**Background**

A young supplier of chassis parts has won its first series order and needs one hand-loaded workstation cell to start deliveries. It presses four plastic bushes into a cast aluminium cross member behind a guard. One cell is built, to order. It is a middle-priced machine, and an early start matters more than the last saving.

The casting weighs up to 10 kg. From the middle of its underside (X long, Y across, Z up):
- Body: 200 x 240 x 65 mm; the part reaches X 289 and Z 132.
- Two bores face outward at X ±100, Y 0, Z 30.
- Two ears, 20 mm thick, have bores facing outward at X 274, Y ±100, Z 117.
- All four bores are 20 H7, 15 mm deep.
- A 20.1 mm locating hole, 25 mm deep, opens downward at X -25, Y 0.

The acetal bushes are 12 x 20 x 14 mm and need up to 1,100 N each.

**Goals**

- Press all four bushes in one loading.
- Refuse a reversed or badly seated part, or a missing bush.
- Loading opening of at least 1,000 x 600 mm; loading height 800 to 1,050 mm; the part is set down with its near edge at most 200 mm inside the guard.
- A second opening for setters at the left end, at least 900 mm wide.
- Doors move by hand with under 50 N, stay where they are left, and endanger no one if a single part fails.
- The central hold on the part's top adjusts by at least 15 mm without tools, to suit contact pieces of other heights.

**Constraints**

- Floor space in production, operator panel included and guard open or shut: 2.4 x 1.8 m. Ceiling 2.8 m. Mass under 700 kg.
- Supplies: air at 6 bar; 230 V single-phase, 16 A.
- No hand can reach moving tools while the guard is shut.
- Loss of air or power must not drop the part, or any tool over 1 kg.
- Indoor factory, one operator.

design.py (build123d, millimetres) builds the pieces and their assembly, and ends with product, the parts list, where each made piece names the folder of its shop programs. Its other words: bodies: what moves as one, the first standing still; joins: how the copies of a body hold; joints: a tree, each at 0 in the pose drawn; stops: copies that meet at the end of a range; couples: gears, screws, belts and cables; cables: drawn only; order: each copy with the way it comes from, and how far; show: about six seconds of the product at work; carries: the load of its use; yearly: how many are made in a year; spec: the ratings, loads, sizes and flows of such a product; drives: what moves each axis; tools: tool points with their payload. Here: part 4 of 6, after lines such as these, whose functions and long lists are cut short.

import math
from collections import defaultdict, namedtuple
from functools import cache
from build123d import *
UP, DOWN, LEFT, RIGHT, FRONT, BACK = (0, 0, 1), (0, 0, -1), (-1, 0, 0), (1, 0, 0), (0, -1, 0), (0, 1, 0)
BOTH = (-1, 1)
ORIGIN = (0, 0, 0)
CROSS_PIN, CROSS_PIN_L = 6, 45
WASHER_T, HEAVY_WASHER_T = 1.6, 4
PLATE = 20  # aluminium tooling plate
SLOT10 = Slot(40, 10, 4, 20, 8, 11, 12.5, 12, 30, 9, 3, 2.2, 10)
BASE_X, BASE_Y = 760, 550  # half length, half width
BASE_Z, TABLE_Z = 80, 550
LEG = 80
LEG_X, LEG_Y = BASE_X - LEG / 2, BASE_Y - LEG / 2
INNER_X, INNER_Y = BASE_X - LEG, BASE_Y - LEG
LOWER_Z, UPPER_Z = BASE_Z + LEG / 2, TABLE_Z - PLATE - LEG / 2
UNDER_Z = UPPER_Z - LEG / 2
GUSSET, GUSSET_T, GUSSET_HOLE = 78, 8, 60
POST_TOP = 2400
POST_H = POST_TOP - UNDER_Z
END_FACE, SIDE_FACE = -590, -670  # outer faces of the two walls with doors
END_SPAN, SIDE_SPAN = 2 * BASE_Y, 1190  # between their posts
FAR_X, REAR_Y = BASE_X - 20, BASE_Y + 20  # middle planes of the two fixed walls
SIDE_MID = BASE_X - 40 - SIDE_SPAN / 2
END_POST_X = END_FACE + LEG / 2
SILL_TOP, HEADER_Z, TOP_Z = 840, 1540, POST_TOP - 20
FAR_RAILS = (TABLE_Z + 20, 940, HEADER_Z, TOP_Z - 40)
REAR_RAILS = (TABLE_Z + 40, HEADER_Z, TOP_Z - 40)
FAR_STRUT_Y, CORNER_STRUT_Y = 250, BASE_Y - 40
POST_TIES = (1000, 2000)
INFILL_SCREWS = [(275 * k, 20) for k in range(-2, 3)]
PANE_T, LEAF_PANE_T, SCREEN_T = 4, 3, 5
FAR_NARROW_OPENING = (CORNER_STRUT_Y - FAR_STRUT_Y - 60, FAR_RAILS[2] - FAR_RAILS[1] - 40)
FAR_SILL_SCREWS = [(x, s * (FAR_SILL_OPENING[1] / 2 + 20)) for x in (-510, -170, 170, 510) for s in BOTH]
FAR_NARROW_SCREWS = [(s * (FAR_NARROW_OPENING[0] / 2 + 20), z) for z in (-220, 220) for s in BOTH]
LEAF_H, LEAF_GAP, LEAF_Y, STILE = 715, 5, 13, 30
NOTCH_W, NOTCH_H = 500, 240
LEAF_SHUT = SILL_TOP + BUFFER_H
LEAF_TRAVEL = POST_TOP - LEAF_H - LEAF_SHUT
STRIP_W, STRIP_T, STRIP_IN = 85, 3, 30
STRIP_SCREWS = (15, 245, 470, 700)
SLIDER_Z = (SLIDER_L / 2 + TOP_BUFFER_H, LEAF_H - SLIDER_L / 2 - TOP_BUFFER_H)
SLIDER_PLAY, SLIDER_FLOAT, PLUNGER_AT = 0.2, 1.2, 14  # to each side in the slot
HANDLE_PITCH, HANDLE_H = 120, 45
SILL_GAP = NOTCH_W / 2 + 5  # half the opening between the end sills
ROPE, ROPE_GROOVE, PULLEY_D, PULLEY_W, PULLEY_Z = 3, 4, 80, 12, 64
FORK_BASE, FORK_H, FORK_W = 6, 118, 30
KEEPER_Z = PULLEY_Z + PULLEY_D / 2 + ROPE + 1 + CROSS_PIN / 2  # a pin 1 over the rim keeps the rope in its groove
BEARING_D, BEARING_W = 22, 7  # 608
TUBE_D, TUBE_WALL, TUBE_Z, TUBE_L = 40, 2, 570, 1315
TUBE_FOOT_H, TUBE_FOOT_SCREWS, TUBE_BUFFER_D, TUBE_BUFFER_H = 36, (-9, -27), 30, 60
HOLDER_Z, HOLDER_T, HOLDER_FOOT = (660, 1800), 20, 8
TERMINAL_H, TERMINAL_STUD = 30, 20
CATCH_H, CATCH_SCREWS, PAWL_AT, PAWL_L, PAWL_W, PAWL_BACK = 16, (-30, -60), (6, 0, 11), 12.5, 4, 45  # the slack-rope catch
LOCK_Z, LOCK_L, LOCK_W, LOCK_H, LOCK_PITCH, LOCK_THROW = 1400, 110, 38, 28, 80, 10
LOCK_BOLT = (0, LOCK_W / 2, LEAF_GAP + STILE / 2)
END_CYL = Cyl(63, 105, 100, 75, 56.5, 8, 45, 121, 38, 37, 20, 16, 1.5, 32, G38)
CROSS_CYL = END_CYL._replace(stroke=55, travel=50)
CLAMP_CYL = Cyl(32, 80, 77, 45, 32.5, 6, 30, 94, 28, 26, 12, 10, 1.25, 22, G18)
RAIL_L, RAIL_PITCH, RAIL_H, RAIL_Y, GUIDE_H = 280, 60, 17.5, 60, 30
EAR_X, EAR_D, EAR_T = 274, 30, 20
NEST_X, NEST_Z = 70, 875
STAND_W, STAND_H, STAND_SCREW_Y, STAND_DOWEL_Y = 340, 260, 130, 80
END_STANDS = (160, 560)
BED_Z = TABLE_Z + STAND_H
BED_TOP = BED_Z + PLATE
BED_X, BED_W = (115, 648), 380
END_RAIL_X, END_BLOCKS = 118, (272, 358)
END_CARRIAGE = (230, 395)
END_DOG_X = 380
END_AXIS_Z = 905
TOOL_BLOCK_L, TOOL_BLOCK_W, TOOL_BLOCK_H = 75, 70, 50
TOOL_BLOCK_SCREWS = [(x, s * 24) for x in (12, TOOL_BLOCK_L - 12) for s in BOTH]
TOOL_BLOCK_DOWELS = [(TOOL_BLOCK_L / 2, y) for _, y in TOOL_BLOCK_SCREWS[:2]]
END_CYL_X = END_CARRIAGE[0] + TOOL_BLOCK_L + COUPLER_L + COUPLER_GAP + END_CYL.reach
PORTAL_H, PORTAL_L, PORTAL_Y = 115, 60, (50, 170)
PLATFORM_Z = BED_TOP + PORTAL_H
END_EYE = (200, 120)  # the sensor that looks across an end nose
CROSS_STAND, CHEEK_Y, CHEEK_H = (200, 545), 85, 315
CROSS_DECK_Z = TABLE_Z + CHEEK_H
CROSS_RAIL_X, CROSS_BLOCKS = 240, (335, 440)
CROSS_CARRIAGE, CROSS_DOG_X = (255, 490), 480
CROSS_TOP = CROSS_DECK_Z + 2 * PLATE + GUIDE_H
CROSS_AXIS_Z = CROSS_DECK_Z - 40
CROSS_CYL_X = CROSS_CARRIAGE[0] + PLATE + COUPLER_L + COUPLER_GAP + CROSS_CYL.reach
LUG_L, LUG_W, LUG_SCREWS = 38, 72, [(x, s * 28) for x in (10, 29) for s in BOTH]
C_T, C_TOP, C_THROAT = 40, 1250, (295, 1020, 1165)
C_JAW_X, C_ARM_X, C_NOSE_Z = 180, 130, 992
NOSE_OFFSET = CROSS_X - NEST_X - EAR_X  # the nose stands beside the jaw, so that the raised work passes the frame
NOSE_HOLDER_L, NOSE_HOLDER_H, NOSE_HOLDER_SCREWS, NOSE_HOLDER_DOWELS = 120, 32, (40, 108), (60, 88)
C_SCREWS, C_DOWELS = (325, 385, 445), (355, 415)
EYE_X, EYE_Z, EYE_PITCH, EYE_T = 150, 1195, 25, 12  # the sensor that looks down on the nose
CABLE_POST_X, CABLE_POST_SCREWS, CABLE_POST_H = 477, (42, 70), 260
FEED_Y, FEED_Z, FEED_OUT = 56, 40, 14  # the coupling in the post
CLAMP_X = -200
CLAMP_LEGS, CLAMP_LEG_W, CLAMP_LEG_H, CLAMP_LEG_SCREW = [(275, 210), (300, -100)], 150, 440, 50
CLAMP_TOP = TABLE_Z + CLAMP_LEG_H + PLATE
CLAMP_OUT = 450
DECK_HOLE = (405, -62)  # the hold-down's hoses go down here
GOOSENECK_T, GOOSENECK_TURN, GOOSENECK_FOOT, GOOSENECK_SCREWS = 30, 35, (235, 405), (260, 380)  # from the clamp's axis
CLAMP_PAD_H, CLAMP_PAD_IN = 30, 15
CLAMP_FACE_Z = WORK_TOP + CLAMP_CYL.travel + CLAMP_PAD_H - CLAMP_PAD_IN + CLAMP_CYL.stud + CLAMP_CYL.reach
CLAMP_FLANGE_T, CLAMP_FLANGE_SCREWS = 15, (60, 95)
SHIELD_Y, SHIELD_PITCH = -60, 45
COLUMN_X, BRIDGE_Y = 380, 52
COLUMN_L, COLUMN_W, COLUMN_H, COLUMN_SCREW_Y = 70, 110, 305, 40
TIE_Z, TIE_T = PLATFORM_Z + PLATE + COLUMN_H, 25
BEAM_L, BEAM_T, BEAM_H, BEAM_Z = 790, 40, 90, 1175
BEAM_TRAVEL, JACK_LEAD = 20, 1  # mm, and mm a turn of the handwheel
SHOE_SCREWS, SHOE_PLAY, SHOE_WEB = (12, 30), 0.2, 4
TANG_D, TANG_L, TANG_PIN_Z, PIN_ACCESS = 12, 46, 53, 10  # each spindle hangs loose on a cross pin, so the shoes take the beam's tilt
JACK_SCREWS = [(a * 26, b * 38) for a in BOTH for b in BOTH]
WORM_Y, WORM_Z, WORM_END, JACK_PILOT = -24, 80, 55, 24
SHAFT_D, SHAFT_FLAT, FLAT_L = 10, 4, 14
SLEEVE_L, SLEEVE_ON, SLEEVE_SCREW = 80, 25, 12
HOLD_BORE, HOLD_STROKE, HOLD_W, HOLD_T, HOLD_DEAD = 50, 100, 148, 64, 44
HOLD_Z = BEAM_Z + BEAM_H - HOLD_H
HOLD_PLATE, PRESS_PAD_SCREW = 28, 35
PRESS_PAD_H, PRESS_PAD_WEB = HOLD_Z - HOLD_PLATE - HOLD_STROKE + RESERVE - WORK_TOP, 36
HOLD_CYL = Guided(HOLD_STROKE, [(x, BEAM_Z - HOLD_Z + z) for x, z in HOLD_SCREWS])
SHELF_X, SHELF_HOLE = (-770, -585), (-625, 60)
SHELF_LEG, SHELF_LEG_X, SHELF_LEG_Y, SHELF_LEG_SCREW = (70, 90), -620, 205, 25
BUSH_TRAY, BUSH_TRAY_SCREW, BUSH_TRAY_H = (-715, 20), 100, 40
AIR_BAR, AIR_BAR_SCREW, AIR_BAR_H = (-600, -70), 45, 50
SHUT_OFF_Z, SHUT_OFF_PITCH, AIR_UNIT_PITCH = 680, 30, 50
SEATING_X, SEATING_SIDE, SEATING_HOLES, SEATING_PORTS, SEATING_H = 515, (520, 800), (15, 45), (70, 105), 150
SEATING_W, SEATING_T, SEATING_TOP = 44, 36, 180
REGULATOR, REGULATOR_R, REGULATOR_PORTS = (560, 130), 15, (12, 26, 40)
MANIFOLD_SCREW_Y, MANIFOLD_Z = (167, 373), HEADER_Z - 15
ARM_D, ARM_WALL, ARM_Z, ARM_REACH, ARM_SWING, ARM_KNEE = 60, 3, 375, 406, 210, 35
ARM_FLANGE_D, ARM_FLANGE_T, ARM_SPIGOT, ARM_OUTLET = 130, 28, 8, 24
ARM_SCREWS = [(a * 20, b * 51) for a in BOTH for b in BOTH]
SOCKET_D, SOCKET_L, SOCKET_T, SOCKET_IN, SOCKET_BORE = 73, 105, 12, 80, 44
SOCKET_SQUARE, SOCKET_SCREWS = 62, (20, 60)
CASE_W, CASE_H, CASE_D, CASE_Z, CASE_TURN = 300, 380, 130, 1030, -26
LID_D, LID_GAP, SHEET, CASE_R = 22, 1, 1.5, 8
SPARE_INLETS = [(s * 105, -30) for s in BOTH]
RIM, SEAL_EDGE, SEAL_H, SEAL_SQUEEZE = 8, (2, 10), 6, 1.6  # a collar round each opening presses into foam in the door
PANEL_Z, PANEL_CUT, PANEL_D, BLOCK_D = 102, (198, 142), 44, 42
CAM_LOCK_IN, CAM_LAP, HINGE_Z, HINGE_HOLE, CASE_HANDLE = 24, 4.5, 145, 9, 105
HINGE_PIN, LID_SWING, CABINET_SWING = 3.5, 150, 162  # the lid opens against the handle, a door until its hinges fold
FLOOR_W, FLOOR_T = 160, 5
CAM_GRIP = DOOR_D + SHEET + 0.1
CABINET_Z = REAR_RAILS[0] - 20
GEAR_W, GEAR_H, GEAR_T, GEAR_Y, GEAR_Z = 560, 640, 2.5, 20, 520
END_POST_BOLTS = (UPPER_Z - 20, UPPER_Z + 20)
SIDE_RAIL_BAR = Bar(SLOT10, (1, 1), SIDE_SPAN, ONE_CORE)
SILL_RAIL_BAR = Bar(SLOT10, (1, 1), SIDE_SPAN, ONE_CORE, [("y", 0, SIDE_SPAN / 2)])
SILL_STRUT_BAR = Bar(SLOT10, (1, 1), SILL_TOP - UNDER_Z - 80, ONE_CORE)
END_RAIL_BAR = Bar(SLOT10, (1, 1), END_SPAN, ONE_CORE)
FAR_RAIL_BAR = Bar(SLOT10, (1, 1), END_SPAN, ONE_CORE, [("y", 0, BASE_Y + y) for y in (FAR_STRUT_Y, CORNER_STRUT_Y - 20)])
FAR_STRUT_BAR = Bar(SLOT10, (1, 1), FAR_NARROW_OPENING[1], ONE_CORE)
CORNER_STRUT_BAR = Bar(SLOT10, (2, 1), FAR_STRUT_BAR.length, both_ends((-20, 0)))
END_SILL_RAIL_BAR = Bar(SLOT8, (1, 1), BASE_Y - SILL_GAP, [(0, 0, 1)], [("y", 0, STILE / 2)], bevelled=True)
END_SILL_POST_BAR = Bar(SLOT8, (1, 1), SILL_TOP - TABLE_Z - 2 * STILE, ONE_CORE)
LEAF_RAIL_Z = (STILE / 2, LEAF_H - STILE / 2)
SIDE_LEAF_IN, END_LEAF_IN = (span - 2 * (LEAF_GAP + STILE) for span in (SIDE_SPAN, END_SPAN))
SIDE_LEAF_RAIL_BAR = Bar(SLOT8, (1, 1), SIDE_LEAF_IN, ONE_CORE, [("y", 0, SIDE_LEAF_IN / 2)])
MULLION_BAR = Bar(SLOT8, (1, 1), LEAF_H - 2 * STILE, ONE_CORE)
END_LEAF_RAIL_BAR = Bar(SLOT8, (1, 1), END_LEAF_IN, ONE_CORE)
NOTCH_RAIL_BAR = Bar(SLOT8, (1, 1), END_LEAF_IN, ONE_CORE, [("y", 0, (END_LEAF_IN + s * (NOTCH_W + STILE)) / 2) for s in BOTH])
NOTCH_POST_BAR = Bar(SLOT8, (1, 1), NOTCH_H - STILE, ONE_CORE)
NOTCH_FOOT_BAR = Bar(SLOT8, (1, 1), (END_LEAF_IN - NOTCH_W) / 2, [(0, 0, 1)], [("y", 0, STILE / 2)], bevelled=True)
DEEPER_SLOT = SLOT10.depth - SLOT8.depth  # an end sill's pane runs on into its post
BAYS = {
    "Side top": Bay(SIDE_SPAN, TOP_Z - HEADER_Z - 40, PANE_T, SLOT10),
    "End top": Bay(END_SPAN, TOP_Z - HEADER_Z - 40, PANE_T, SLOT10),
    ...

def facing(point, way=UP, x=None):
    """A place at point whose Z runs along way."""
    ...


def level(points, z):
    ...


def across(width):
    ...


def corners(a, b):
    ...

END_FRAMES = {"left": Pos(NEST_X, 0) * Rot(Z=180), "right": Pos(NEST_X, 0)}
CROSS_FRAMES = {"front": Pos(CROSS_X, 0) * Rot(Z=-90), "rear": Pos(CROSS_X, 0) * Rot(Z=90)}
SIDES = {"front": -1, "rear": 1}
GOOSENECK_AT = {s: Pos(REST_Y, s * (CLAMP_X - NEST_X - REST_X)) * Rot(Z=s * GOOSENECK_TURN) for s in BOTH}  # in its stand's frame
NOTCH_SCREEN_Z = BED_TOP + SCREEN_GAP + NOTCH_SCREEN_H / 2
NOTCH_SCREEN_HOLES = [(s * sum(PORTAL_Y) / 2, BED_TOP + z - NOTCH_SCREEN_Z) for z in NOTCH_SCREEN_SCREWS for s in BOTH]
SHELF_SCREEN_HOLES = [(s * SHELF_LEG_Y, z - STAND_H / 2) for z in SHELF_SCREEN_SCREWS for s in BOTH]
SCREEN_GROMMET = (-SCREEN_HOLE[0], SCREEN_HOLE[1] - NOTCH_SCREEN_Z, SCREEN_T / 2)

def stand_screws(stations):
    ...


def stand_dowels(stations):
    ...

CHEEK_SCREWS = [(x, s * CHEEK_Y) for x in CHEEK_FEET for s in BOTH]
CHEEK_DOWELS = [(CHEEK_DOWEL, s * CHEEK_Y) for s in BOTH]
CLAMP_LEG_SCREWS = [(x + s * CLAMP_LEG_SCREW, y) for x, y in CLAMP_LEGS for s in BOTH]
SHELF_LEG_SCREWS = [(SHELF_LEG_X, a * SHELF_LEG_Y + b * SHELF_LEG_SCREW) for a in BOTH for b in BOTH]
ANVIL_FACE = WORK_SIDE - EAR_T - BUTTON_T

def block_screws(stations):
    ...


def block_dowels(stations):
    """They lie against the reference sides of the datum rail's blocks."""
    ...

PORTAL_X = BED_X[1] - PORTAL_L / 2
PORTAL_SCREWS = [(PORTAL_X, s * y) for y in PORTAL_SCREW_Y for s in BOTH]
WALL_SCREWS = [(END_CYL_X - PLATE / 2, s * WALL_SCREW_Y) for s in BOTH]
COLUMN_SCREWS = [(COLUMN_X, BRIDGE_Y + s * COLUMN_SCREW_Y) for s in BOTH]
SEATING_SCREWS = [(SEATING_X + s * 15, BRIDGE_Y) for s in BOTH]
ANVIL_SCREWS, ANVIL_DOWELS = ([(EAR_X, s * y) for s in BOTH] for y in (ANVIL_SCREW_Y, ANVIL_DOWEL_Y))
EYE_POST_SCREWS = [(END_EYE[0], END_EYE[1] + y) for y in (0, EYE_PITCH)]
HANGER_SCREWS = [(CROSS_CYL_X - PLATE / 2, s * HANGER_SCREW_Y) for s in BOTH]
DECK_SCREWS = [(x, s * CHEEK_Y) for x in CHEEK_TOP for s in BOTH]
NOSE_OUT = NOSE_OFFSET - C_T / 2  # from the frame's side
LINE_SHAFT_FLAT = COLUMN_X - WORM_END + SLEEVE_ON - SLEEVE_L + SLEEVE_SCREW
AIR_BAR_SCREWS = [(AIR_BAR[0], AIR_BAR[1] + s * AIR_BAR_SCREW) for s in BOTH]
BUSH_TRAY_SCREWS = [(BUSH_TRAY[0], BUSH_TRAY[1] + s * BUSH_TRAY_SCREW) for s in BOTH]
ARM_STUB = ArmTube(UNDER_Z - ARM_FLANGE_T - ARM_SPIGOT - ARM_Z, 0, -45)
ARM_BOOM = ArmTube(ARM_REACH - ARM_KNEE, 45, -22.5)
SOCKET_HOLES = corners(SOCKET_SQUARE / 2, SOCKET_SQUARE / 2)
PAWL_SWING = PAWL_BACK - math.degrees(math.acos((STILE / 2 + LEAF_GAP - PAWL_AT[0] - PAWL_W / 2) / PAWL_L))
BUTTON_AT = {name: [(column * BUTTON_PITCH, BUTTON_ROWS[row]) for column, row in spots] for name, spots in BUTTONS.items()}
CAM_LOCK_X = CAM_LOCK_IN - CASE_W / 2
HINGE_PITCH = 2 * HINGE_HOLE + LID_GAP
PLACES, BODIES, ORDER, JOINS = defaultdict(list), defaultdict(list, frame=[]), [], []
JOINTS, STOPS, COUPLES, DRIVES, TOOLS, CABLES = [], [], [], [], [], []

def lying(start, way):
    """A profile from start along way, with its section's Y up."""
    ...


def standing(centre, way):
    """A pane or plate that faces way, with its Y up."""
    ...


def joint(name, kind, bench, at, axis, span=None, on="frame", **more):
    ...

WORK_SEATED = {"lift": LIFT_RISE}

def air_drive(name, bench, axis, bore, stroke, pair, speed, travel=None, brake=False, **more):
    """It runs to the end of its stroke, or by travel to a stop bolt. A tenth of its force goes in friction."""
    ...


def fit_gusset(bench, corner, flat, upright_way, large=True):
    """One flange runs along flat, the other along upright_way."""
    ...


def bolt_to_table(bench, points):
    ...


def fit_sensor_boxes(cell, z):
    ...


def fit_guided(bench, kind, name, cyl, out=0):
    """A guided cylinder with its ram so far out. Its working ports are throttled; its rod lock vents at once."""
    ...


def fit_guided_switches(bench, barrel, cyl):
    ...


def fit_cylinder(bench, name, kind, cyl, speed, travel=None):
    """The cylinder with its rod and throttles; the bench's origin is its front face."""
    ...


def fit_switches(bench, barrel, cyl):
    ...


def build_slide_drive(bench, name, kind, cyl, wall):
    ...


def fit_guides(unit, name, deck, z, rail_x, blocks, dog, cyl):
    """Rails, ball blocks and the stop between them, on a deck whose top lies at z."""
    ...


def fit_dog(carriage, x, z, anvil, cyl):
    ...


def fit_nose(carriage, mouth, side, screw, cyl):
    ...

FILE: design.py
def build_end_unit(cell, side):
    name, hand = f"{side} slide", 1 if side == "right" else -1
    unit, z = cell.aside(END_FRAMES[side]), BED_TOP + GUIDE_H
    stands = unit.put("Stand plate", [Pos(x, 0, TABLE_Z) * Rot(Z=turn) for x, turn in zip(END_STANDS, (180, 0))])
    unit.dowels(level(stand_dowels(END_STANDS), BED_Z), stands)
    bed = unit.put("Bed", Pos(0, 0, BED_Z))
    unit.screws("Cap", 10, 30, level(stand_screws(END_STANDS), BED_TOP - 11))
    anvil = fit_guides(unit, name, bed, BED_TOP, END_RAIL_X, END_BLOCKS, END_DOG_X, END_CYL)
    carriage = unit.aside(body=name)
    plate = carriage.put("End carriage", Pos(0, 0, z))
    carriage.dowels(level(block_dowels(END_BLOCKS), z), [plate] * 2, DOWN)
    carriage.pin_pair([(END_CARRIAGE[0] + x, y, z + PLATE) for x, y in TOOL_BLOCK_DOWELS], plate)
    fit_dog(carriage, END_DOG_X, z, anvil, END_CYL)
    carriage.put("Tool block", Pos(END_CARRIAGE[0], 0, z + PLATE))
    carriage.screws("Cap", 8, 50, [(END_CARRIAGE[0] + x, y, z + PLATE + TOOL_BLOCK_H - 16) for x, y in TOOL_BLOCK_SCREWS])
    fit_nose(carriage, (END_CARRIAGE[0], 0, END_AXIS_Z), UP, 12, END_CYL)
    unit.take(f"{side} carriage", carriage)
    unit.at(body=name).screws("Cap", 5, 16, level(block_screws(END_BLOCKS), z + PLATE - 9))
    drive = unit.aside(Pos(END_CYL_X, 0, END_AXIS_Z))
    build_slide_drive(drive, name, "End", END_CYL, "Cylinder wall")
    unit.take(f"{side} drive", drive, RIGHT, 400)
    unit.put("Portal block", [Pos(PORTAL_X, s * sum(PORTAL_Y) / 2, BED_TOP) for s in BOTH], UP, 150)
    unit.screws("Cap", 10, 40, level(WALL_SCREWS + PORTAL_SCREWS, BED_Z), DOWN)
    unit.put("Sensor post", Pos(*END_EYE, BED_TOP))
    unit.screws("Cap", 8, 35, level(EYE_POST_SCREWS, BED_Z), DOWN)
    unit.put("Bush sensor", Pos(*END_EYE, END_AXIS_Z))
    unit.screws("Cap", 4, 20, level(EYE_POST_SCREWS, END_AXIS_Z + EYE_T / 2))
    if side == "right":
        unit.pin_pair(level(ANVIL_DOWELS, BED_TOP), bed)
        arch = unit.aside(Pos(EAR_X, 0, BED_TOP))
        host = arch.put("Anvil", Location())
        for s, way in zip(BOTH, (FRONT, BACK)):
            JOINS.append([*arch.plug("Anvil button", [(0, s * ANVIL_FACE, C_NOSE_Z - BED_TOP)], way), host, "press"])
        unit.take("anvil with buttons", arch)
        unit.screws("Cap", 10, 40, level(ANVIL_SCREWS, BED_Z), DOWN)
    top = unit.aside(Pos(0, 0, PLATFORM_Z))
    top.put("Platform", Pos(0, 0, PLATE / 2) * Rot(X=90 - 90 * hand))
    top.put("Column", Pos(COLUMN_X, hand * BRIDGE_Y, PLATE))
    top.screws("Cap", 10, 40, [(x, hand * y, 0) for x, y in COLUMN_SCREWS], DOWN)
    if side == "left":
        top.put("Seating switch", Pos(SEATING_X, hand * BRIDGE_Y, PLATE))
        top.screws("Cap", 6, 30, [(x, hand * y, 0) for x, y in SEATING_SCREWS], DOWN)
        top.put("Gauge regulator", Pos(REGULATOR[0], hand * REGULATOR[1], PLATE))
    unit.take(f"{side} platform", top)
    unit.screws("Cap", 10, 40, level(WALL_SCREWS + PORTAL_SCREWS, PLATFORM_Z + PLATE))
    cell.take(f"{side} unit", unit, UP, 800)
    bolt_to_table(cell.at(END_FRAMES[side]), stand_screws(END_STANDS))

def build_cross_unit(cell, side):
    name, hand = f"{side} slide", SIDES[side]
    unit, deck, z = cell.aside(CROSS_FRAMES[side]), CROSS_DECK_Z + PLATE, CROSS_TOP - PLATE
    cheeks = [unit.put("Cheek" if s == hand else "Dark cheek", Pos(0, s * CHEEK_Y, TABLE_Z)) for s in BOTH]
    unit.dowels(level(CHEEK_DOWELS, CROSS_DECK_Z), cheeks)
    bed = unit.put("Cross deck", Pos(0, 0, CROSS_DECK_Z))
    unit.screws("Cap", 8, 30, level(DECK_SCREWS, deck - 9))
    drive = unit.aside(Pos(CROSS_CYL_X, 0, CROSS_AXIS_Z))
    build_slide_drive(drive, name, "Cross", CROSS_CYL, "Cylinder hanger")
    drive.at(body=name).put("Drive lug", Pos(CROSS_CARRIAGE[0] - CROSS_CYL_X, 0, z - CROSS_AXIS_Z), LEFT)
    unit.take(f"{side} drive", drive, DOWN, 400)
    unit.screws("Cap", 8, 30, level(HANGER_SCREWS, deck - 9))
    anvil = fit_guides(unit, name, bed, deck, CROSS_RAIL_X, CROSS_BLOCKS, CROSS_DOG_X, CROSS_CYL)
    carriage = unit.at(body=name)
    upper = carriage.aside()
    plate = upper.put("Cross carriage", Pos(0, 0, z))
    upper.dowels(level(block_dowels(CROSS_BLOCKS), z), [plate] * 2, DOWN)
    tool = upper.aside()
    frame = tool.put("C frame", Pos(0, 0, CROSS_TOP))
    tool.pin_pair([(x, 0, CROSS_TOP) for x in C_DOWELS], frame, DOWN)
    inward, outward = (0, hand, 0), (0, -hand, 0)
    eye = tool.at(standing((EYE_X, hand * C_T / 2, EYE_Z), inward))
    eye.put("Sensor spacer", Location())
    tool.put("Bush sensor", standing((EYE_X, hand * NOSE_OFFSET, EYE_Z), FRONT), inward)
    eye.screws("Cap", 4, 40, [(0, h, NOSE_OUT + EYE_T / 2) for h in (0, EYE_PITCH)])
    upper.take(f"{side} tool", tool)
    upper.put("Cable post", Pos(CABLE_POST_X, 0, CROSS_TOP), UP, 350)
    upper.plug("Feed through", [(CABLE_POST_X + PLATE / 2, FEED_Y, CROSS_TOP + FEED_Z)], RIGHT)
    upper.screws("Cap", 10, 30, [(x, 0, z + 11) for x in C_SCREWS], DOWN)
    upper.screws("Cap", 8, 30, [(CABLE_POST_X, y, z + 9) for y in CABLE_POST_SCREWS], DOWN)
    fit_dog(upper, CROSS_DOG_X, z, anvil, CROSS_CYL)
    unit.take(f"{side} carriage", upper)
    carriage.screws("Cap", 5, 16, level(block_screws(CROSS_BLOCKS), CROSS_TOP - 9))
    carriage.screws("Cap", 8, 30, [(CROSS_CARRIAGE[0] + x, y, CROSS_TOP - 9) for x, y in LUG_SCREWS])
    carriage.pin_pair([(C_JAW_X + x, hand * C_T / 2, C_NOSE_Z) for x in NOSE_HOLDER_DOWELS], frame, inward)
    mouth = (C_JAW_X, hand * NOSE_OFFSET, C_NOSE_Z)
    carriage.put("Nose holder", Pos(*mouth) * Rot(X=90 - 90 * hand), inward)
    carriage.screws("Cap", 8, 60, [(C_JAW_X + x, -hand * C_T / 2, C_NOSE_Z) for x in NOSE_HOLDER_SCREWS], outward)
    fit_nose(carriage, mouth, inward, 6, CROSS_CYL)
    if side == "front":
        wall = hand * (CHEEK_Y + PLATE / 2)
        unit.put("Seating switch", Pos(SEATING_SIDE[0], wall - SEATING_T / 2, SEATING_SIDE[1]), FRONT)
        unit.screws("Cap", 6, 50, [(SEATING_SIDE[0], wall - SEATING_T, SEATING_SIDE[1] + h) for h in SEATING_HOLES], FRONT)
    cell.take(f"{side} unit", unit, UP, 800)
    bolt_to_table(cell.at(CROSS_FRAMES[side]), CHEEK_SCREWS)


def clamp_frame(side):
    return Pos(CLAMP_X, 0) * Rot(Z=90 * SIDES[side])


CLAMP_CYL_PLACE = facing((0, 0, CLAMP_FACE_Z), BACK, UP)  # rod down, ports to the gooseneck's side


def build_clamp(cell, side):
    name, hand = f"{side} clamp", SIDES[side]
    unit, under = cell.aside(clamp_frame(side)), CLAMP_TOP - PLATE
    legs = unit.put("Clamp leg", [Pos(x, hand * y, TABLE_Z) * Rot(Z=90) for x, y in CLAMP_LEGS])
    unit.dowels([(x, hand * y, under) for x, y in CLAMP_LEGS], legs)
    deck = unit.put("Clamp deck", Pos(0, 0, CLAMP_TOP - PLATE / 2) * Rot(X=90 - 90 * hand))
    unit.screws("Cap", 10, 40, [(x, hand * y, CLAMP_TOP) for x, y in CLAMP_LEG_SCREWS])
    JOINS.append([unit.put("Grommet", Pos(DECK_HOLE[0], hand * DECK_HOLE[1], CLAMP_TOP)), deck, "press"])
    head = unit.aside(GOOSENECK_AT[hand])
    head.put("Gooseneck", Pos(0, 0, CLAMP_TOP))
    head.put("Clamp flange", Pos(0, 0, CLAMP_FACE_Z), DOWN)
    head.screws("Cap", 8, 30, [(x, 0, CLAMP_FACE_Z - CLAMP_FLANGE_T) for x in CLAMP_FLANGE_SCREWS], DOWN)
    drive, cyl = head.at(CLAMP_CYL_PLACE), CLAMP_CYL
    barrel = fit_cylinder(drive, name, "Clamp", cyl, 100)
    drive.screws("Cap", 6, 30, [(-CLAMP_FLANGE_T, y, z) for y, z in corners(cyl.square / 2, cyl.square / 2)], LEFT)
    rod, seat = drive.at(body=name), CLAMP_PAD_IN - cyl.reach - cyl.stud
    rod.put("Rod nut M10", facing((seat, 0, 0), RIGHT), LEFT)
    rod.put("Clamp pad", facing((seat - CLAMP_PAD_H, 0, 0), RIGHT), LEFT)
    unit.take(f"{name} head", head)
    unit.at(GOOSENECK_AT[hand]).screws("Cap", 10, 40, [(x, 0, under) for x in GOOSENECK_SCREWS], DOWN)
    if side == "front":
        shield = unit.at(standing((CLAMP_OUT, hand * SHIELD_Y, CLAMP_TOP - PLATE / 2), RIGHT))
        shield.put("Lead shield", Location())
        shield.screws("Button", 6, 12, [(x, 0, STRIP_T) for x in across(SHIELD_PITCH)])
    cell.take(f"{name} unit", unit, UP, 800)
    bolt_to_table(cell.at(clamp_frame(side)), [(x, hand * y) for x, y in CLAMP_LEG_SCREWS])
    fit_switches(cell.at(drive.frame), barrel, cyl)


def build_bridge(cell):
    bridge = cell.at(Pos(NEST_X, BRIDGE_Y))
    beam = bridge.aside(Pos(0, 0, BEAM_Z), "beam")
    bar = beam.put("Beam", Location())
    for turn in (0, 180):
        end = beam.at(Rot(Z=turn) * Pos(BEAM_L / 2, 0))
        end.put("Beam shoe", Location(), RIGHT)
        end.screws("Cap", 5, 12, [(SHOE_WEB, 0, z) for z in SHOE_SCREWS], RIGHT)
    press = beam.at(Pos(0, -BRIDGE_Y, HOLD_Z - BEAM_Z))
    pair = fit_guided(press, "Guided", "hold down", HOLD_CYL)
    ram = press.at(Pos(0, 0, -HOLD_PLATE), "hold down")
    pad = ram.put("Press pad", Location(), DOWN)
    ram.plug("Washer", [(s * PRESS_PAD_SCREW, 0, -PRESS_PAD_WEB) for s in BOTH], DOWN)
    ram.screws("Cap", 8, 50, [(s * PRESS_PAD_SCREW, 0, -PRESS_PAD_WEB - WASHER_T) for s in BOTH], DOWN)
    air_drive("hold down", press, DOWN, HOLD_BORE, HOLD_STROKE, pair, 150, brake=True, on="beam", after=WORK_SEATED)
    TOOLS.append({"on": pad, "at": ram.point((0, 0, -PRESS_PAD_H)), "payload_kg": 2})
    bridge.take("beam with hold down", beam, UP, 300)
    fit_guided_switches(cell.at(press.frame, "beam"), pair[0], HOLD_CYL)
    bridge.put("Tie plate", Pos(0, 0, TIE_Z))
    bridge.screws("Cap", 10, 30, level(corners(COLUMN_X, COLUMN_SCREW_Y), TIE_Z + TIE_T - 15))
    lift = bridge.aside(Pos(0, 0, TIE_Z + TIE_T))
    line = lift.at(Pos(0, WORM_Y, WORM_Z), "handwheel")
    line.put("Line shaft", Location())
    inner, flats = COLUMN_X - WORM_END + SLEEVE_ON, []
    for s, out in zip(BOTH, (LEFT, RIGHT)):
        line.put("Shaft sleeve", facing((s * (inner - SLEEVE_L), 0, 0), out, UP), out, 100)
        jack = [lift.lay("Jack housing", Pos(s * COLUMN_X, 0)), line.lay("Jack worm", Pos(s * COLUMN_X, 0)), lift.lay("Jack spindle", Pos(s * COLUMN_X, 0), "beam")]
        lift.step(jack, out, 80)
        flats += [s * LINE_SHAFT_FLAT, s * (inner - SLEEVE_SCREW)]
    hub = SLEEVE_ON - COLUMN_X - WORM_END
    line.put("Handwheel", facing((hub, 0, 0), LEFT, UP), LEFT)
    line.screws("Set", 6, 12, [(x, 0, SHAFT_FLAT + 12) for x in (*flats, hub - SLEEVE_SCREW)])
    bridge.take("jacks", lift)
    bridge.screws("Cap", 6, 20, [(s * COLUMN_X + x, y, TIE_Z + TIE_T + 8) for s in BOTH for x, y in JACK_SCREWS])
    JOINS.extend([pin, bar, "press"] for pin in bridge.at(body="beam").plug("Cross pin", [(s * COLUMN_X, CROSS_PIN_L / 2, BEAM_Z + TANG_PIN_Z) for s in BOTH], FRONT, 90))
    joint("handwheel", "hinge", line, (-COLUMN_X, 0, 0), RIGHT, [0, 360 * BEAM_TRAVEL / JACK_LEAD], holds_by=["Jack housing-1", "Jack worm-1"])
    joint("beam", "slide", beam, ORIGIN, DOWN, [0, BEAM_TRAVEL])
    COUPLES.append({"follows": "beam", "drive": "handwheel", "ratio": JACK_LEAD / 360, "between": ["Jack spindle-1", "Jack worm-1"], "unit": True})
    STOPS.extend({"joint": "beam", "at": at, "between": ["Jack spindle-1", "Jack housing-1"]} for at in (0, BEAM_TRAVEL))


AIR_UNIT_AT = (AIR_BAR[0] - PLATE / 2, AIR_BAR[1], BED_Z + 12 - AIR_BAR_H)
SHUT_OFF_AT = (SHELF_LEG_X, SHELF_LEG_Y - SHELF_LEG[1] / 2, SHUT_OFF_Z)


def build_shelf(cell):
    portal = cell.at(standing((NEST_X - BED_X[1], 0, NOTCH_SCREEN_Z), LEFT))
    screen = portal.screen("Notch screen", NOTCH_SCREEN_HOLES)
    JOINS.append([portal.put("Screen grommet", Pos(*SCREEN_GROMMET[:2], SCREEN_T)), screen, "press"])
    shelf = cell.aside()
    board = shelf.put("Shelf", Pos(0, 0, BED_Z))
    JOINS.append([shelf.put("Grommet", Pos(*SHELF_HOLE, BED_TOP)), board, "press"])
    rear = shelf.aside()
    rear.put("Shelf leg", Pos(SHELF_LEG_X, SHELF_LEG_Y, TABLE_Z))
    valve = rear.at(standing(SHUT_OFF_AT, FRONT))
    valve.put("Shut off valve", Location())
    valve.screws("Cap", 5, 16, [(x, 0, 6) for x in across(SHUT_OFF_PITCH)])
    shelf.take("rear shelf leg", rear, DOWN)
    shelf.put("Shelf leg", Pos(SHELF_LEG_X, -SHELF_LEG_Y, BED_Z) * Rot(X=180), DOWN, 300)
    shelf.screws("Cap", 10, 30, level(SHELF_LEG_SCREWS, BED_TOP - 11))
    shelf.put("Air bar", Pos(*AIR_BAR, BED_Z), DOWN, 300)
    shelf.screws("Cap", 8, 30, level(AIR_BAR_SCREWS, BED_TOP - 9))
    air = shelf.at(Pos(*AIR_UNIT_AT))
    air.put("Air service unit", Location(), LEFT, 200)
    air.screws("Button", 6, 16, [(-3, y, 0) for y in across(AIR_UNIT_PITCH)], LEFT)
    shelf.put("Bush tray", Pos(*BUSH_TRAY, BED_TOP))
    shelf.screws("Cap", 8, 30, level(BUSH_TRAY_SCREWS, BED_TOP + BUSH_TRAY_H - 25))
    fit_sensor_boxes(shelf, BED_TOP)
    shelf.at(standing((SHELF_LEG_X + SHELF_LEG[0] / 2, 0, TABLE_Z + STAND_H / 2), RIGHT)).screen("Shelf screen", SHELF_SCREEN_HOLES)
    cell.take("shelf", shelf, LEFT, 300)
    bolt_to_table(cell, SHELF_LEG_SCREWS)


SIDE_WALL, END_WALL = Pos(SIDE_MID, SIDE_FACE), Pos(END_FACE, 0) * Rot(Z=-90)


def fit_post_gusset(corner, kind, length):
    """One flange lies toward the base, the other on a post's side."""
    corner.nuts(8, [(0, y, GUSSET_HOLE) for y in across(40)], RIGHT, BACK)
    corner.put("Gusset", Location(), (0.707, 0, 0.707), 120)
    corner.screws(kind, 8, length, [(GUSSET_HOLE, y, GUSSET_T) for y in across(40)], sunk=40)
    corner.screws("Button", 8, 20, [(GUSSET_T, y, GUSSET_HOLE) for y in across(40)], RIGHT, sunk=40)


def fit_rear_rail(cell, z):
    cell.member("Side rail", SIDE_RAIL_BAR, lying((INNER_X - SIDE_SPAN, REAR_Y, z), RIGHT))


def build_rear_posts(cell):
    """With their lowest rail, which the rear slide overhangs."""
    bolts = [(END_POST_X - 20, z) for z in END_POST_BOLTS] + [(LEG_X + s * 20, UPPER_Z) for s in BOTH]
    for x, z in bolts:
        cell.nuts(8, [(x, BASE_Y, z)], BACK, UP if x > 0 else RIGHT)
    cell.put("Rear post", Pos(END_POST_X, REAR_Y, UNDER_Z), BACK)
    cell.put("Far post", Pos(LEG_X, REAR_Y, UNDER_Z), BACK)
    cell.post_screws([(x, REAR_Y + 20, z) for x, z in bolts], BACK)
    fit_rear_rail(cell, REAR_RAILS[0])


def build_cage(cell):
    near, post_y = END_FACE + LEG + 20, SIDE_FACE + 60
    for piece, x, s in (("Near post", near, 1), ("Right post", FAR_X, -1)):
        foot = cell.at(facing((x + s * 20, -BASE_Y, UPPER_Z), FRONT, (s, 0, 0)))
        foot.nuts(8, [(GUSSET_HOLE, y, 0) for y in across(40)], UP, RIGHT)
        cell.put(piece, Pos(x, post_y, UNDER_Z), FRONT)
        fit_post_gusset(foot, "Button", 20)
    cell.nuts(8, [(END_POST_X - 20, -BASE_Y, z) for z in END_POST_BOLTS], FRONT, RIGHT)
    post = cell.aside()
    post.put("End post", Pos(END_POST_X, -REAR_Y, UNDER_Z))
    post.nuts(8, [(near - 20, -REAR_Y, z) for z in POST_TIES], RIGHT, UP)
    cell.take("end post", post, FRONT)
    cell.post_screws([(near + 20, -REAR_Y, z) for z in POST_TIES], RIGHT)

    side, half = cell.at(SIDE_WALL), SIDE_SPAN / 2
    sill, middle = side.aside(Pos(0, 20)), (UNDER_Z + SILL_TOP) / 2
    sill.member("Sill rail", SILL_RAIL_BAR, lying((-half, 0, UNDER_Z + 20), RIGHT))
    sill.member("Sill strut", SILL_STRUT_BAR, Pos(0, 0, UNDER_Z + 40), RIGHT, SIDE_SPAN)
    for s in BOTH:
        sill.glaze("Side sill", standing((s * (half + 20) / 2, 0, middle), FRONT), UP, 400)
    rail = sill.member("Sill rail", SILL_RAIL_BAR, lying((-half, 0, SILL_TOP - 20), RIGHT), RIGHT, SIDE_SPAN + 40)
    side.take("side sill", sill, UP, POST_H + 20)
    JOINS.extend([name, rail, "glue"] for name in side.put("Buffer", [facing((s * (half - 100), LEAF_Y, SILL_TOP), DOWN) for s in BOTH]))

    end = cell.at(END_WALL)
    for s, way in zip(BOTH, (LEFT, RIGHT)):
        sill = end.aside(Pos(0, 20))
        sill.member("End sill rail", END_SILL_RAIL_BAR, lying((s * SILL_GAP, 0, TABLE_Z + STILE / 2), way))
        sill.member("End sill post", END_SILL_POST_BAR, Pos(s * (SILL_GAP + STILE / 2), 0, TABLE_Z + STILE), (-s, 0, 0), 60)
        rail = sill.member("End sill rail", END_SILL_RAIL_BAR, lying((s * SILL_GAP, 0, SILL_TOP - STILE / 2), way), way, 340)
        sill.glaze("End sill", standing((s * (SILL_GAP + STILE + BASE_Y + DEEPER_SLOT) / 2, 0, (TABLE_Z + SILL_TOP) / 2), FRONT), way, 340)
        end.take(f"end sill {'rear' if s < 0 else 'front'}", sill, UP, POST_H)
        JOINS.append([end.put("Buffer", facing((s * (BASE_Y - 100), LEAF_Y + 3, SILL_TOP), DOWN)), rail, "glue"])

    for wall, span, piece, bar, bay in ((side, SIDE_SPAN, "Side rail", SIDE_RAIL_BAR, "Side top"), (end, END_SPAN, "End rail", END_RAIL_BAR, "End top")):
        wall.member(piece, bar, lying((-span / 2, 60, HEADER_Z), RIGHT))
        wall.glaze(bay, standing((0, 60, (HEADER_Z + TOP_Z) / 2), FRONT))
        wall.member(piece, bar, lying((-span / 2, 60, TOP_Z), RIGHT))
    for s in BOTH:
        fit_gusset(side, (s * half, 60, HEADER_Z - 20), (-s, 0, 0), DOWN, large=False)

    fit_rear_rail(cell, HEADER_Z)
    cell.glaze("Rear top", standing((INNER_X - half, REAR_Y, (HEADER_Z + REAR_RAILS[2]) / 2), FRONT))
    fit_rear_rail(cell, REAR_RAILS[2])

    far = cell.at(Pos(FAR_X, 0) * Rot(Z=90))
    low, sill_z, header, top = FAR_RAILS
    far.member("End rail", END_RAIL_BAR, lying((-BASE_Y, 0, low), RIGHT))
    window, middle = far.aside(), (sill_z + header) / 2
    window.member("Far rail", FAR_RAIL_BAR, lying((-BASE_Y, 0, sill_z), RIGHT))
    window.member("Far strut", FAR_STRUT_BAR, Pos(FAR_STRUT_Y, 0, sill_z + 20), RIGHT, 400)
    window.member("Corner strut", CORNER_STRUT_BAR, Pos(CORNER_STRUT_Y, 0, sill_z + 20), RIGHT, 120)
    window.glaze("Far window", standing((BAYS["Far window"].width / 2 - BASE_Y, 0, middle), FRONT), UP, 600)
    window.member("Far rail", FAR_RAIL_BAR, lying((-BASE_Y, 0, header), RIGHT), RIGHT, END_SPAN + 40)
    far.take("far window", window, UP, POST_H)
    far.glaze("Far top", standing((0, 0, (header + top) / 2), FRONT))
    far.member("End rail", END_RAIL_BAR, lying((-BASE_Y, 0, top), RIGHT))
    fit_gusset(far, (CORNER_STRUT_Y - 40, 0, header - 20), LEFT, DOWN, large=False)
    fit_gusset(cell, (INNER_X, REAR_Y, header - 20), LEFT, DOWN, large=False)
    narrow = FAR_STRUT_Y + 20 + FAR_NARROW_OPENING[0] / 2
    for piece, y, z, holes, slots in (("Far sill pane", 0, (low + sill_z) / 2, FAR_SILL_SCREWS, RIGHT), ("Far narrow pane", narrow, middle, FAR_NARROW_SCREWS, BACK)):
        outside = cell.at(standing((BASE_X, y, z), RIGHT))
        outside.nuts(8, level(holes, 0), UP, slots)
        outside.screen(piece, holes)

    fit_post_gusset(cell.at(facing((near - 20, -REAR_Y - 20, UPPER_Z), FRONT, LEFT)), "Cap", 60)  # its long screws also hold the end post
    side.nuts(8, level(INFILL_SCREWS, UNDER_Z), DOWN, RIGHT)
    side.put("Sill infill", Pos(0, 0, UNDER_Z - STRIP_T), DOWN)
    side.screws("Button", 8, 12, level(INFILL_SCREWS, UNDER_Z - STRIP_T), DOWN)

    cell.nuts(8, [(FAR_X - 20, y, HEADER_Z) for y in MANIFOLD_SCREW_Y], LEFT, BACK)
    cell.put("Valve manifold", Pos(FAR_X - 20, 0, MANIFOLD_Z), UP, 900)
    cell.screws("Button", 8, 20, [(FAR_X - 28, y, HEADER_Z) for y in MANIFOLD_SCREW_Y], LEFT)


def frame_side_leaf(leaf):
    half = SIDE_LEAF_IN / 2
    rail = leaf.member("Side leaf rail", SIDE_LEAF_RAIL_BAR, lying((-half, 0, LEAF_RAIL_Z[0]), RIGHT))
    leaf.member("Mullion", MULLION_BAR, Pos(0, 0, STILE), RIGHT, 700)
    for s in BOTH:
        leaf.glaze("Side leaf", standing((s * (half + STILE / 2) / 2, 0, LEAF_H / 2), FRONT), UP, LEAF_H)
    leaf.member("Side leaf rail", SIDE_LEAF_RAIL_BAR, lying((-half, 0, LEAF_RAIL_Z[1]), RIGHT), RIGHT, SIDE_SPAN)
    return rail


def frame_end_leaf(leaf):
    half = END_LEAF_IN / 2
    leaf.member("Notch rail", NOTCH_RAIL_BAR, lying((-half, 0, NOTCH_H + STILE / 2), RIGHT))
    for s, way in zip(BOTH, (LEFT, RIGHT)):
        leaf.member("Notch post", NOTCH_POST_BAR, Pos(s * (NOTCH_W + STILE) / 2, 0, STILE), way, 340)
        foot = leaf.member("Notch foot", NOTCH_FOOT_BAR, lying((s * NOTCH_W / 2, 0, STILE / 2), way), way, 340)
        leaf.glaze("Notch", standing((s * (half - BAYS["Notch"].width / 2), 0, (NOTCH_H + STILE) / 2), FRONT), way, 340)
    leaf.glaze("End leaf", standing((0, 0, (NOTCH_H + LEAF_H) / 2), FRONT), UP, 100)
    leaf.member("End leaf rail", END_LEAF_RAIL_BAR, lying((-half, 0, LEAF_RAIL_Z[1]), RIGHT), UP, 100)
    return foot


def build_pulley(wall, name, x):
    """Fork, pulley, bearing and rope keeper on the post at x."""
    post = wall.at(Pos(x, 0, POST_TOP))
    fork = post.aside()
    host = fork.put("Pulley fork", Location())
    JOINS.append([fork.put("Fork pin", Pos(0, 60, -9), DOWN), host, "press"])
    buffer = fork.put("Top buffer", Pos(0, SLOT10.depth / 2, 0), DOWN)
    JOINS.append([buffer, host, "glue"])
    post.take(f"{name} fork", fork, UP, 40)
    post.plug("Central screw", [(0, 20, FORK_BASE)], UP, 120)
    wheel = post.aside(facing((0, LEAF_Y, PULLEY_Z), BACK))
    pulley = wheel.at(body=name).put("Pulley", Location())
    rings = [wheel.lay("Bearing inner ring", Pos(0, 0, -BEARING_W / 2)), wheel.lay("Bearing outer ring", Pos(0, 0, -BEARING_W / 2), name)]
    wheel.step(rings, UP, 20)
    JOINS.append([rings[1], pulley, "press"])
    JOINS.append([wheel.at(body=name).put("Circlip", Pos(0, 0, BEARING_W / 2), UP, 20), pulley, "snap"])
    wheel.plug("Short spacer", [(0, 0, -BEARING_W / 2)], DOWN)
    wheel.plug("Long spacer", [(0, 0, BEARING_W / 2)])
    post.take(f"{name} wheel", wheel, UP, 100)
    post.screws("Button", 8, 45, [(0, 0, PULLEY_Z)], FRONT)
    JOINS.append([*post.plug("Cross pin", [(0, CROSS_PIN_L, KEEPER_Z)], FRONT, 60), host, "press"])
    joint(name, "hinge", wheel, ORIGIN, UP)
    return buffer


def fit_rope_catch(top, name, post, shut):
    holes = [(x, 0) for x in CATCH_SCREWS]
    top.nuts(6, level(holes, 0), UP, RIGHT)
    pair = [top.lay("Rope catch", Location()), top.lay("Catch pawl", Pos(*PAWL_AT) * Rot(Y=PAWL_BACK), name)]
    top.step(pair, UP, 40)
    top.screws("Button", 6, 12, level(holes, 4))
    joint(name, "hinge", top, PAWL_AT, FRONT, [0, PAWL_SWING], on=top.body, holds_by="load", after={top.body: shut})
    STOPS.append({"joint": name, "at": PAWL_SWING, "between": [pair[1], post]})


def fit_sliders(leaf, places):
    """The two that guide a leaf, each with its spring plunger."""
    for place in places:
        block = leaf.aside(place)
        name, plunger = block.put("Slider", Location()), block.put("Spring plunger", Pos(0, PLUNGER_AT, STILE / 2 - LEAF_Y), UP, 20)
        leaf.take(name.lower().replace("-", " "), block, BACK, 80)
    return name, plunger


def build_door(cell, kind, place, span, opened, weight_top, handles, frame_leaf, buffer, posts, guide):
    """The leaf is guided in the post on the side guide, and floats in the other."""
    name, wall, bottom = f"{kind.lower()} door", cell.at(place), LEAF_SHUT + opened
    stile, post, face = span / 2 - LEAF_GAP - STILE / 2, span / 2 + 20, -STILE / 2
    leaf = wall.aside(Pos(0, LEAF_Y, bottom), name)
    foot = frame_leaf(leaf)
    leaf.put(f"{kind} stile", [Pos(s * stile, 0) for s in BOTH], UP, LEAF_H + 20)
    for k, s in enumerate(BOTH):
        leaf.nuts(6, [(s * stile, face, z) for z in STRIP_SCREWS], FRONT, UP)
        leaf.put("Cover strip", facing((s * stile, face, LEAF_H * (s < 0)), FRONT, (s, 0, 0)), FRONT)
        leaf.screws("Button", 6, 10, [(s * stile, face - STRIP_T, z) for z in STRIP_SCREWS], FRONT)
        places = [standing((s * post, -LEAF_Y, z), FRONT) for z in SLIDER_Z]
        if s == guide:
            upper, plunger = fit_sliders(leaf, places)
            brake = [plunger, posts[k]]
        else:
            _, upper = leaf.put("Floating slider", places, BACK)
        leaf.screws("Button", 5, 16, [(s * post, face - STRIP_T, z) for z in SLIDER_Z], FRONT)
        fit_rope_catch(leaf.at(facing((s * stile, 0, LEAF_H), UP, (s, 0, 0))), f"{kind.lower()} catch {k + 1}", posts[k], -opened)
        grip = leaf.at(standing((s * handles[0], face, handles[1]), FRONT))
        grip.nuts(6, [(x, 0, 0) for x in across(HANDLE_PITCH)], UP, RIGHT)
        grip.put("Handle", Location())
        grip.screws("Cap", 6, 16, [(x, 0, 8) for x in across(HANDLE_PITCH)])
    strike, holes, bolt = leaf.at(facing((-stile, STILE / 2, LOCK_Z - LEAF_SHUT), BACK, UP)), [(x, 0) for x in across(LOCK_PITCH)], f"{kind.lower()} lock"
    strike.nuts(6, level(holes, 0), UP, RIGHT)
    strike.put("Lock strike", Location())
    strike.screws("Button", 6, 12, level(holes, 4))
    lock = wall.at(facing((-span / 2, 60, LOCK_Z), RIGHT, UP))
    lock.nuts(8, level(holes, 0), UP, RIGHT)
    pair = [lock.lay("Guard lock", Location()), lock.lay("Lock bolt", Location(), bolt)]
    lock.step(pair, UP, 80)
    lock.screws("Button", 8, 20, level(holes, 8), sunk=25)
    joint(bolt, "slide", lock, LOCK_BOLT, BACK, [0, LOCK_THROW], after={name: -opened})
    DRIVES.append({"joint": bolt, "by": pair, "rated": 5, "peak": 10, "speed": 100, "brake": False})
    wall.take(f"{kind.lower()} leaf", leaf, UP, POST_TOP - bottom + 20)
    travel = [-opened, LEAF_TRAVEL - opened]
    joint(name, "slide", leaf, (post, 0, 0), UP, travel, holds_by=brake)
    SHUT[name] = -opened
    for k, s in enumerate(BOTH, 1):
        out, x = (s, 0, 0), s * (post + PULLEY_D / 2)
        tube = wall.put("Guide tube", Pos(x, LEAF_Y, TUBE_Z), UP, POST_H)
        tube_step = wall.steps.pop()
        wall.nuts(8, [(s * (post + 20), 60, z) for z in HOLDER_Z], out, UP)
        holders = wall.put("Tube holder", [Pos(x, LEAF_Y, z) * Rot(Y=90 - 90 * s) for z in HOLDER_Z], UP, POST_H)
        wall.screws("Button", 8, 20, [(s * (post + 20 + HOLDER_FOOT), 60, z) for z in HOLDER_Z], out)
        JOINS.extend([holder, tube, "glue"] for holder in holders)
        wall.nuts(8, [(s * (post + 20), 20, TUBE_Z + z) for z in TUBE_FOOT_SCREWS], out, UP)
        floor = wall.put("Tube foot", Pos(x, LEAF_Y, TUBE_Z), out, 30)
        wall.screws("Button", 8, 50, [(x + s * TUBE_D / 2, 20, TUBE_Z + z) for z in TUBE_FOOT_SCREWS], out)
        JOINS.append([wall.put("Tube buffer", facing((x, LEAF_Y, TUBE_Z), DOWN), UP, 30), floor, "glue"])
        later = wall.aside()
        later.steps.append(tube_step)
        counter, pulley = f"{kind.lower()} weight {k}", f"{kind.lower()} pulley {k}"
        mass = later.aside(Pos(x, LEAF_Y, weight_top), counter)
        mass.put(f"{kind} weight", Location())
        stud = mass.aside()
        stud.put("Rope terminal", Pos(0, 0, 4))
        stud.put("Terminal nut", Location(), DOWN)
        mass.take(f"{counter} terminal", stud, UP, 40)
        later.take(f"{counter} with terminal", mass, UP, POST_H)
        top_buffer = build_pulley(later, pulley, s * post)
        HANGING.extend(later.steps)
        joint(counter, "slide", mass, ORIGIN, DOWN, travel)
        COUPLES.append({"follows": counter, "drive": name, "ratio": 1, "cable": True})
        SHUT[pulley] = round(-s * math.degrees(2 * opened / PULLEY_D))
        over = [(s * (post - PULLEY_D / 2 * math.cos(a)), LEAF_Y, POST_TOP + PULLEY_Z + PULLEY_D / 2 * math.sin(a), (s * math.sin(a), 0, math.cos(a))) for a in map(math.radians, range(0, 181, 30))]
        CABLES.append({"d": ROPE, "finish": "stainless steel", "through": [
            [name, wall.point((s * stile, LEAF_Y, bottom + LEAF_H + TERMINAL_H)), UP], *(["frame", wall.point(p[:3]), wall.way(p[3])] for p in over), [counter, mass.point((0, 0, TERMINAL_H)), DOWN]]})
    STOPS.append({"joint": name, "at": travel[0], "between": [foot, buffer]})
    STOPS.append({"joint": name, "at": travel[1], "between": [upper, top_buffer]})


ARM_FRAME = Pos(-LEG_X, 0) * Rot(Z=ARM_SWING)
CASE_FRAME = ARM_FRAME * Pos(ARM_REACH, 0, CASE_Z) * Rot(Z=CASE_TURN - ARM_SWING)
LID_FRAME = CASE_FRAME * standing((0, -CASE_D / 2 - LID_GAP - LID_D, CASE_H / 2), FRONT)


def hang(name, swing, locks, benches):
    """A door on its hinges; each bench has X toward the fixed leaf."""
    for bench in benches:
        bench.step([bench.lay("Fixed leaf", Location()), bench.lay("Moving leaf", Location(), name)], UP, 40)
        for s, body in zip(BOTH, (name, "frame")):
            bench.at(body=body).screws("Button", 4, 8, [(s * HINGE_PITCH / 2, 0, 2.5)])
    joint(name, "hinge", bench, (0, 0, HINGE_PIN), BACK, [0, swing], after=dict.fromkeys(locks, 90))


def fit_cam_lock(lock, name, t):
    """In a door whose sheet is t thick; its cam points to -X."""
    rotor = lock.at(body=name)
    pair = [lock.lay("Cam lock", Location()), rotor.lay("Lock spindle", Location())]
    lock.step(pair, UP, 80)
    lock.put("Lock nut", facing((0, 0, -t), DOWN, BACK), DOWN)
    rotor.put("Lock cam", Location(), DOWN)
    rotor.screws("Button", 4, 8, [(0, 0, -CAM_GRIP - 3)], DOWN)
    joint(name, "hinge", lock, ORIGIN, UP, [0, 90], on=lock.body, holds_by=pair)
    return name


def foam(door, piece, host):
    seal = door.lay(piece, Location())
    door.steps.append({"put": [seal], "in_place": "poured"})
    JOINS.append([seal, host, "glue"])


def fit_locked(bench, name, door, out):
    """The door comes in a little toward its hinges, and its cams slide in behind the rim."""
    bench.steps += [{"group": name, "steps": door.steps}, {"put": ["@" + name], "path": [door.way((CAM_LAP + 0.3, 0, 0)), door.way(Vector(out) * 90)]}]

def build_controls(cell):
    arm = cell.aside(ARM_FRAME)
    slant = math.sqrt(0.5)
    chain = [arm.put("Arm flange", Pos(0, 0, UNDER_Z) * Rot(Z=-ARM_SWING)),
             arm.put("Arm stub", facing((0, 0, ARM_Z + ARM_STUB.length), DOWN, RIGHT), DOWN),
             arm.put("Arm boom", facing((0, 0, ARM_Z), RIGHT, UP), RIGHT),
             arm.put("Arm elbow", facing((ARM_BOOM.length, 0, ARM_Z), (slant, 0, slant), (-slant, 0, slant)), RIGHT),
             arm.put("Arm mast", facing((ARM_REACH, 0, ARM_Z + ARM_KNEE), UP, LEFT), UP)]
    JOINS.extend([a, b, "weld"] for a, b in zip(chain, chain[1:]))  # TIG butt welds, dressed
    JOINS.append([arm.put("Arm grommet", facing((-ARM_D / 2, 0, ARM_Z), LEFT), LEFT), chain[1], "press"])
    seats = [(x - LEG_X, y) for x, y in ARM_SCREWS]
    cell.nuts(8, level(seats, UNDER_Z), DOWN, BACK)
    cell.take("arm", arm, LEFT, 300)
    cell.screws("Cap", 8, 25, level(seats, UNDER_Z - ARM_FLANGE_T + 15), DOWN, sunk=16)

    box = cell.aside(CASE_FRAME)
    case = box.put("Control case", standing((0, CASE_D / 2, CASE_H / 2), FRONT))
    wall, hinges = CASE_W / 2 - SHEET, [CASE_H / 2 + s * HINGE_Z for s in BOTH]
    JOINS.extend([nut, case, "press"] for nut in box.plug("Clinch nut M4", [(wall, HINGE_HOLE - CASE_D / 2, z) for z in hinges], LEFT, 10))
    box.plug("Blind gland", level(SPARE_INLETS, 0), DOWN)
    through_door = [box.way((0, 0, 2 * RIM)), box.way((0, -2 * CASE_D, 0))]
    box.steps.append({"put": [box.lay("Gland nut M20", Pos(*p)) for p in level(SPARE_INLETS, SHEET)], "path": through_door})
    box.steps.append({"put": [box.lay("Case floor", Pos(0, 0, SHEET))], "path": through_door})
    box.put("Arm socket", Location(), DOWN)
    box.screws("Button", 6, 16, level(SOCKET_HOLES, SHEET + FLOOR_T))
    for s, out in zip(BOTH, (LEFT, RIGHT)):
        grip = box.at(facing((s * CASE_W / 2, CASE_D / 2 - CASE_HANDLE, CASE_H / 2), out, UP))
        grip.put("Case handle", Location())
        grip.screws("Button", 6, 12, [(x, 0, -SHEET) for x in across(HANDLE_PITCH)], DOWN)
    face = cell.aside(LID_FRAME, "control lid")
    lid = face.put("Control lid", Rot(X=180))
    JOINS.extend([nut, lid, "press"] for nut in face.plug("Clinch nut M4", [(wall, s * HINGE_Z, HINGE_HOLE - LID_D) for s in BOTH], LEFT, 10))
    foam(face.at(Rot(X=180)), "Lid seal", lid)
    panel, *front = [face.lay(piece, Pos(0, PANEL_Z)) for piece in ("Touch panel", "Panel keypad", "Panel screen")]
    face.step([panel, *front], UP, 60)
    JOINS.extend([name, panel, "glue"] for name in front)
    JOINS.append([face.put("Panel clamp frame", Pos(0, PANEL_Z), DOWN), panel, "snap"])
    for piece, spots in BUTTON_AT.items():
        face.plug("Stop collar" if piece == "Stop button" else "Legend plate", level(spots, 0))
        face.plug(piece, level(spots, SHEET))
        face.put("Contact block", [Pos(x, y, -SHEET) for x, y in spots], DOWN)
    lock = fit_cam_lock(face.at(Pos(CAM_LOCK_X, 0)), "lid lock", SHEET)
    fit_locked(box, "fitted lid", face, UP)
    hang("control lid", LID_SWING, [lock], [box.at(standing((CASE_W / 2, -(CASE_D + LID_GAP) / 2, z), RIGHT)) for z in hinges])
    cell.take("control box", box)
    cell.at(CASE_FRAME).screws("Set", 6, 6, [(0, ARM_D / 2 + 6, z - SOCKET_L) for z in SOCKET_SCREWS], BACK)


CABINET_FRAME = Pos(INNER_X - SIDE_SPAN / 2, REAR_Y + 20, CABINET_Z)
GEAR_FRAME = CABINET_FRAME * standing((0, GEAR_Y, GEAR_Z), BACK)


EARTHS = {}


def earth(name, stud, nut=True):
    """A ring terminal under a toothed washer; its wire leaves along X."""
    stud.put("Earth lug", Location(), UP, 30)
    stud.put("Toothed washer", Pos(0, 0, 1), UP, 30)
    if nut:
        stud.put("Earth nut", Pos(0, 0, 1.8), UP, 30)
    else:
        stud.screws("Button", 8, 12, [(0, 0, 1.8)])
    EARTHS[name] = stud


def earth_profile(name, face, along):
    """A serrated washer under the lug spans the slot and cuts through the anodising."""
    face.nuts(8, [ORIGIN], UP, along)
    face.put("Contact washer", Location(), UP, 30)
    earth(name, face.at(Pos(0, 0, WASHER_T)), nut=False)
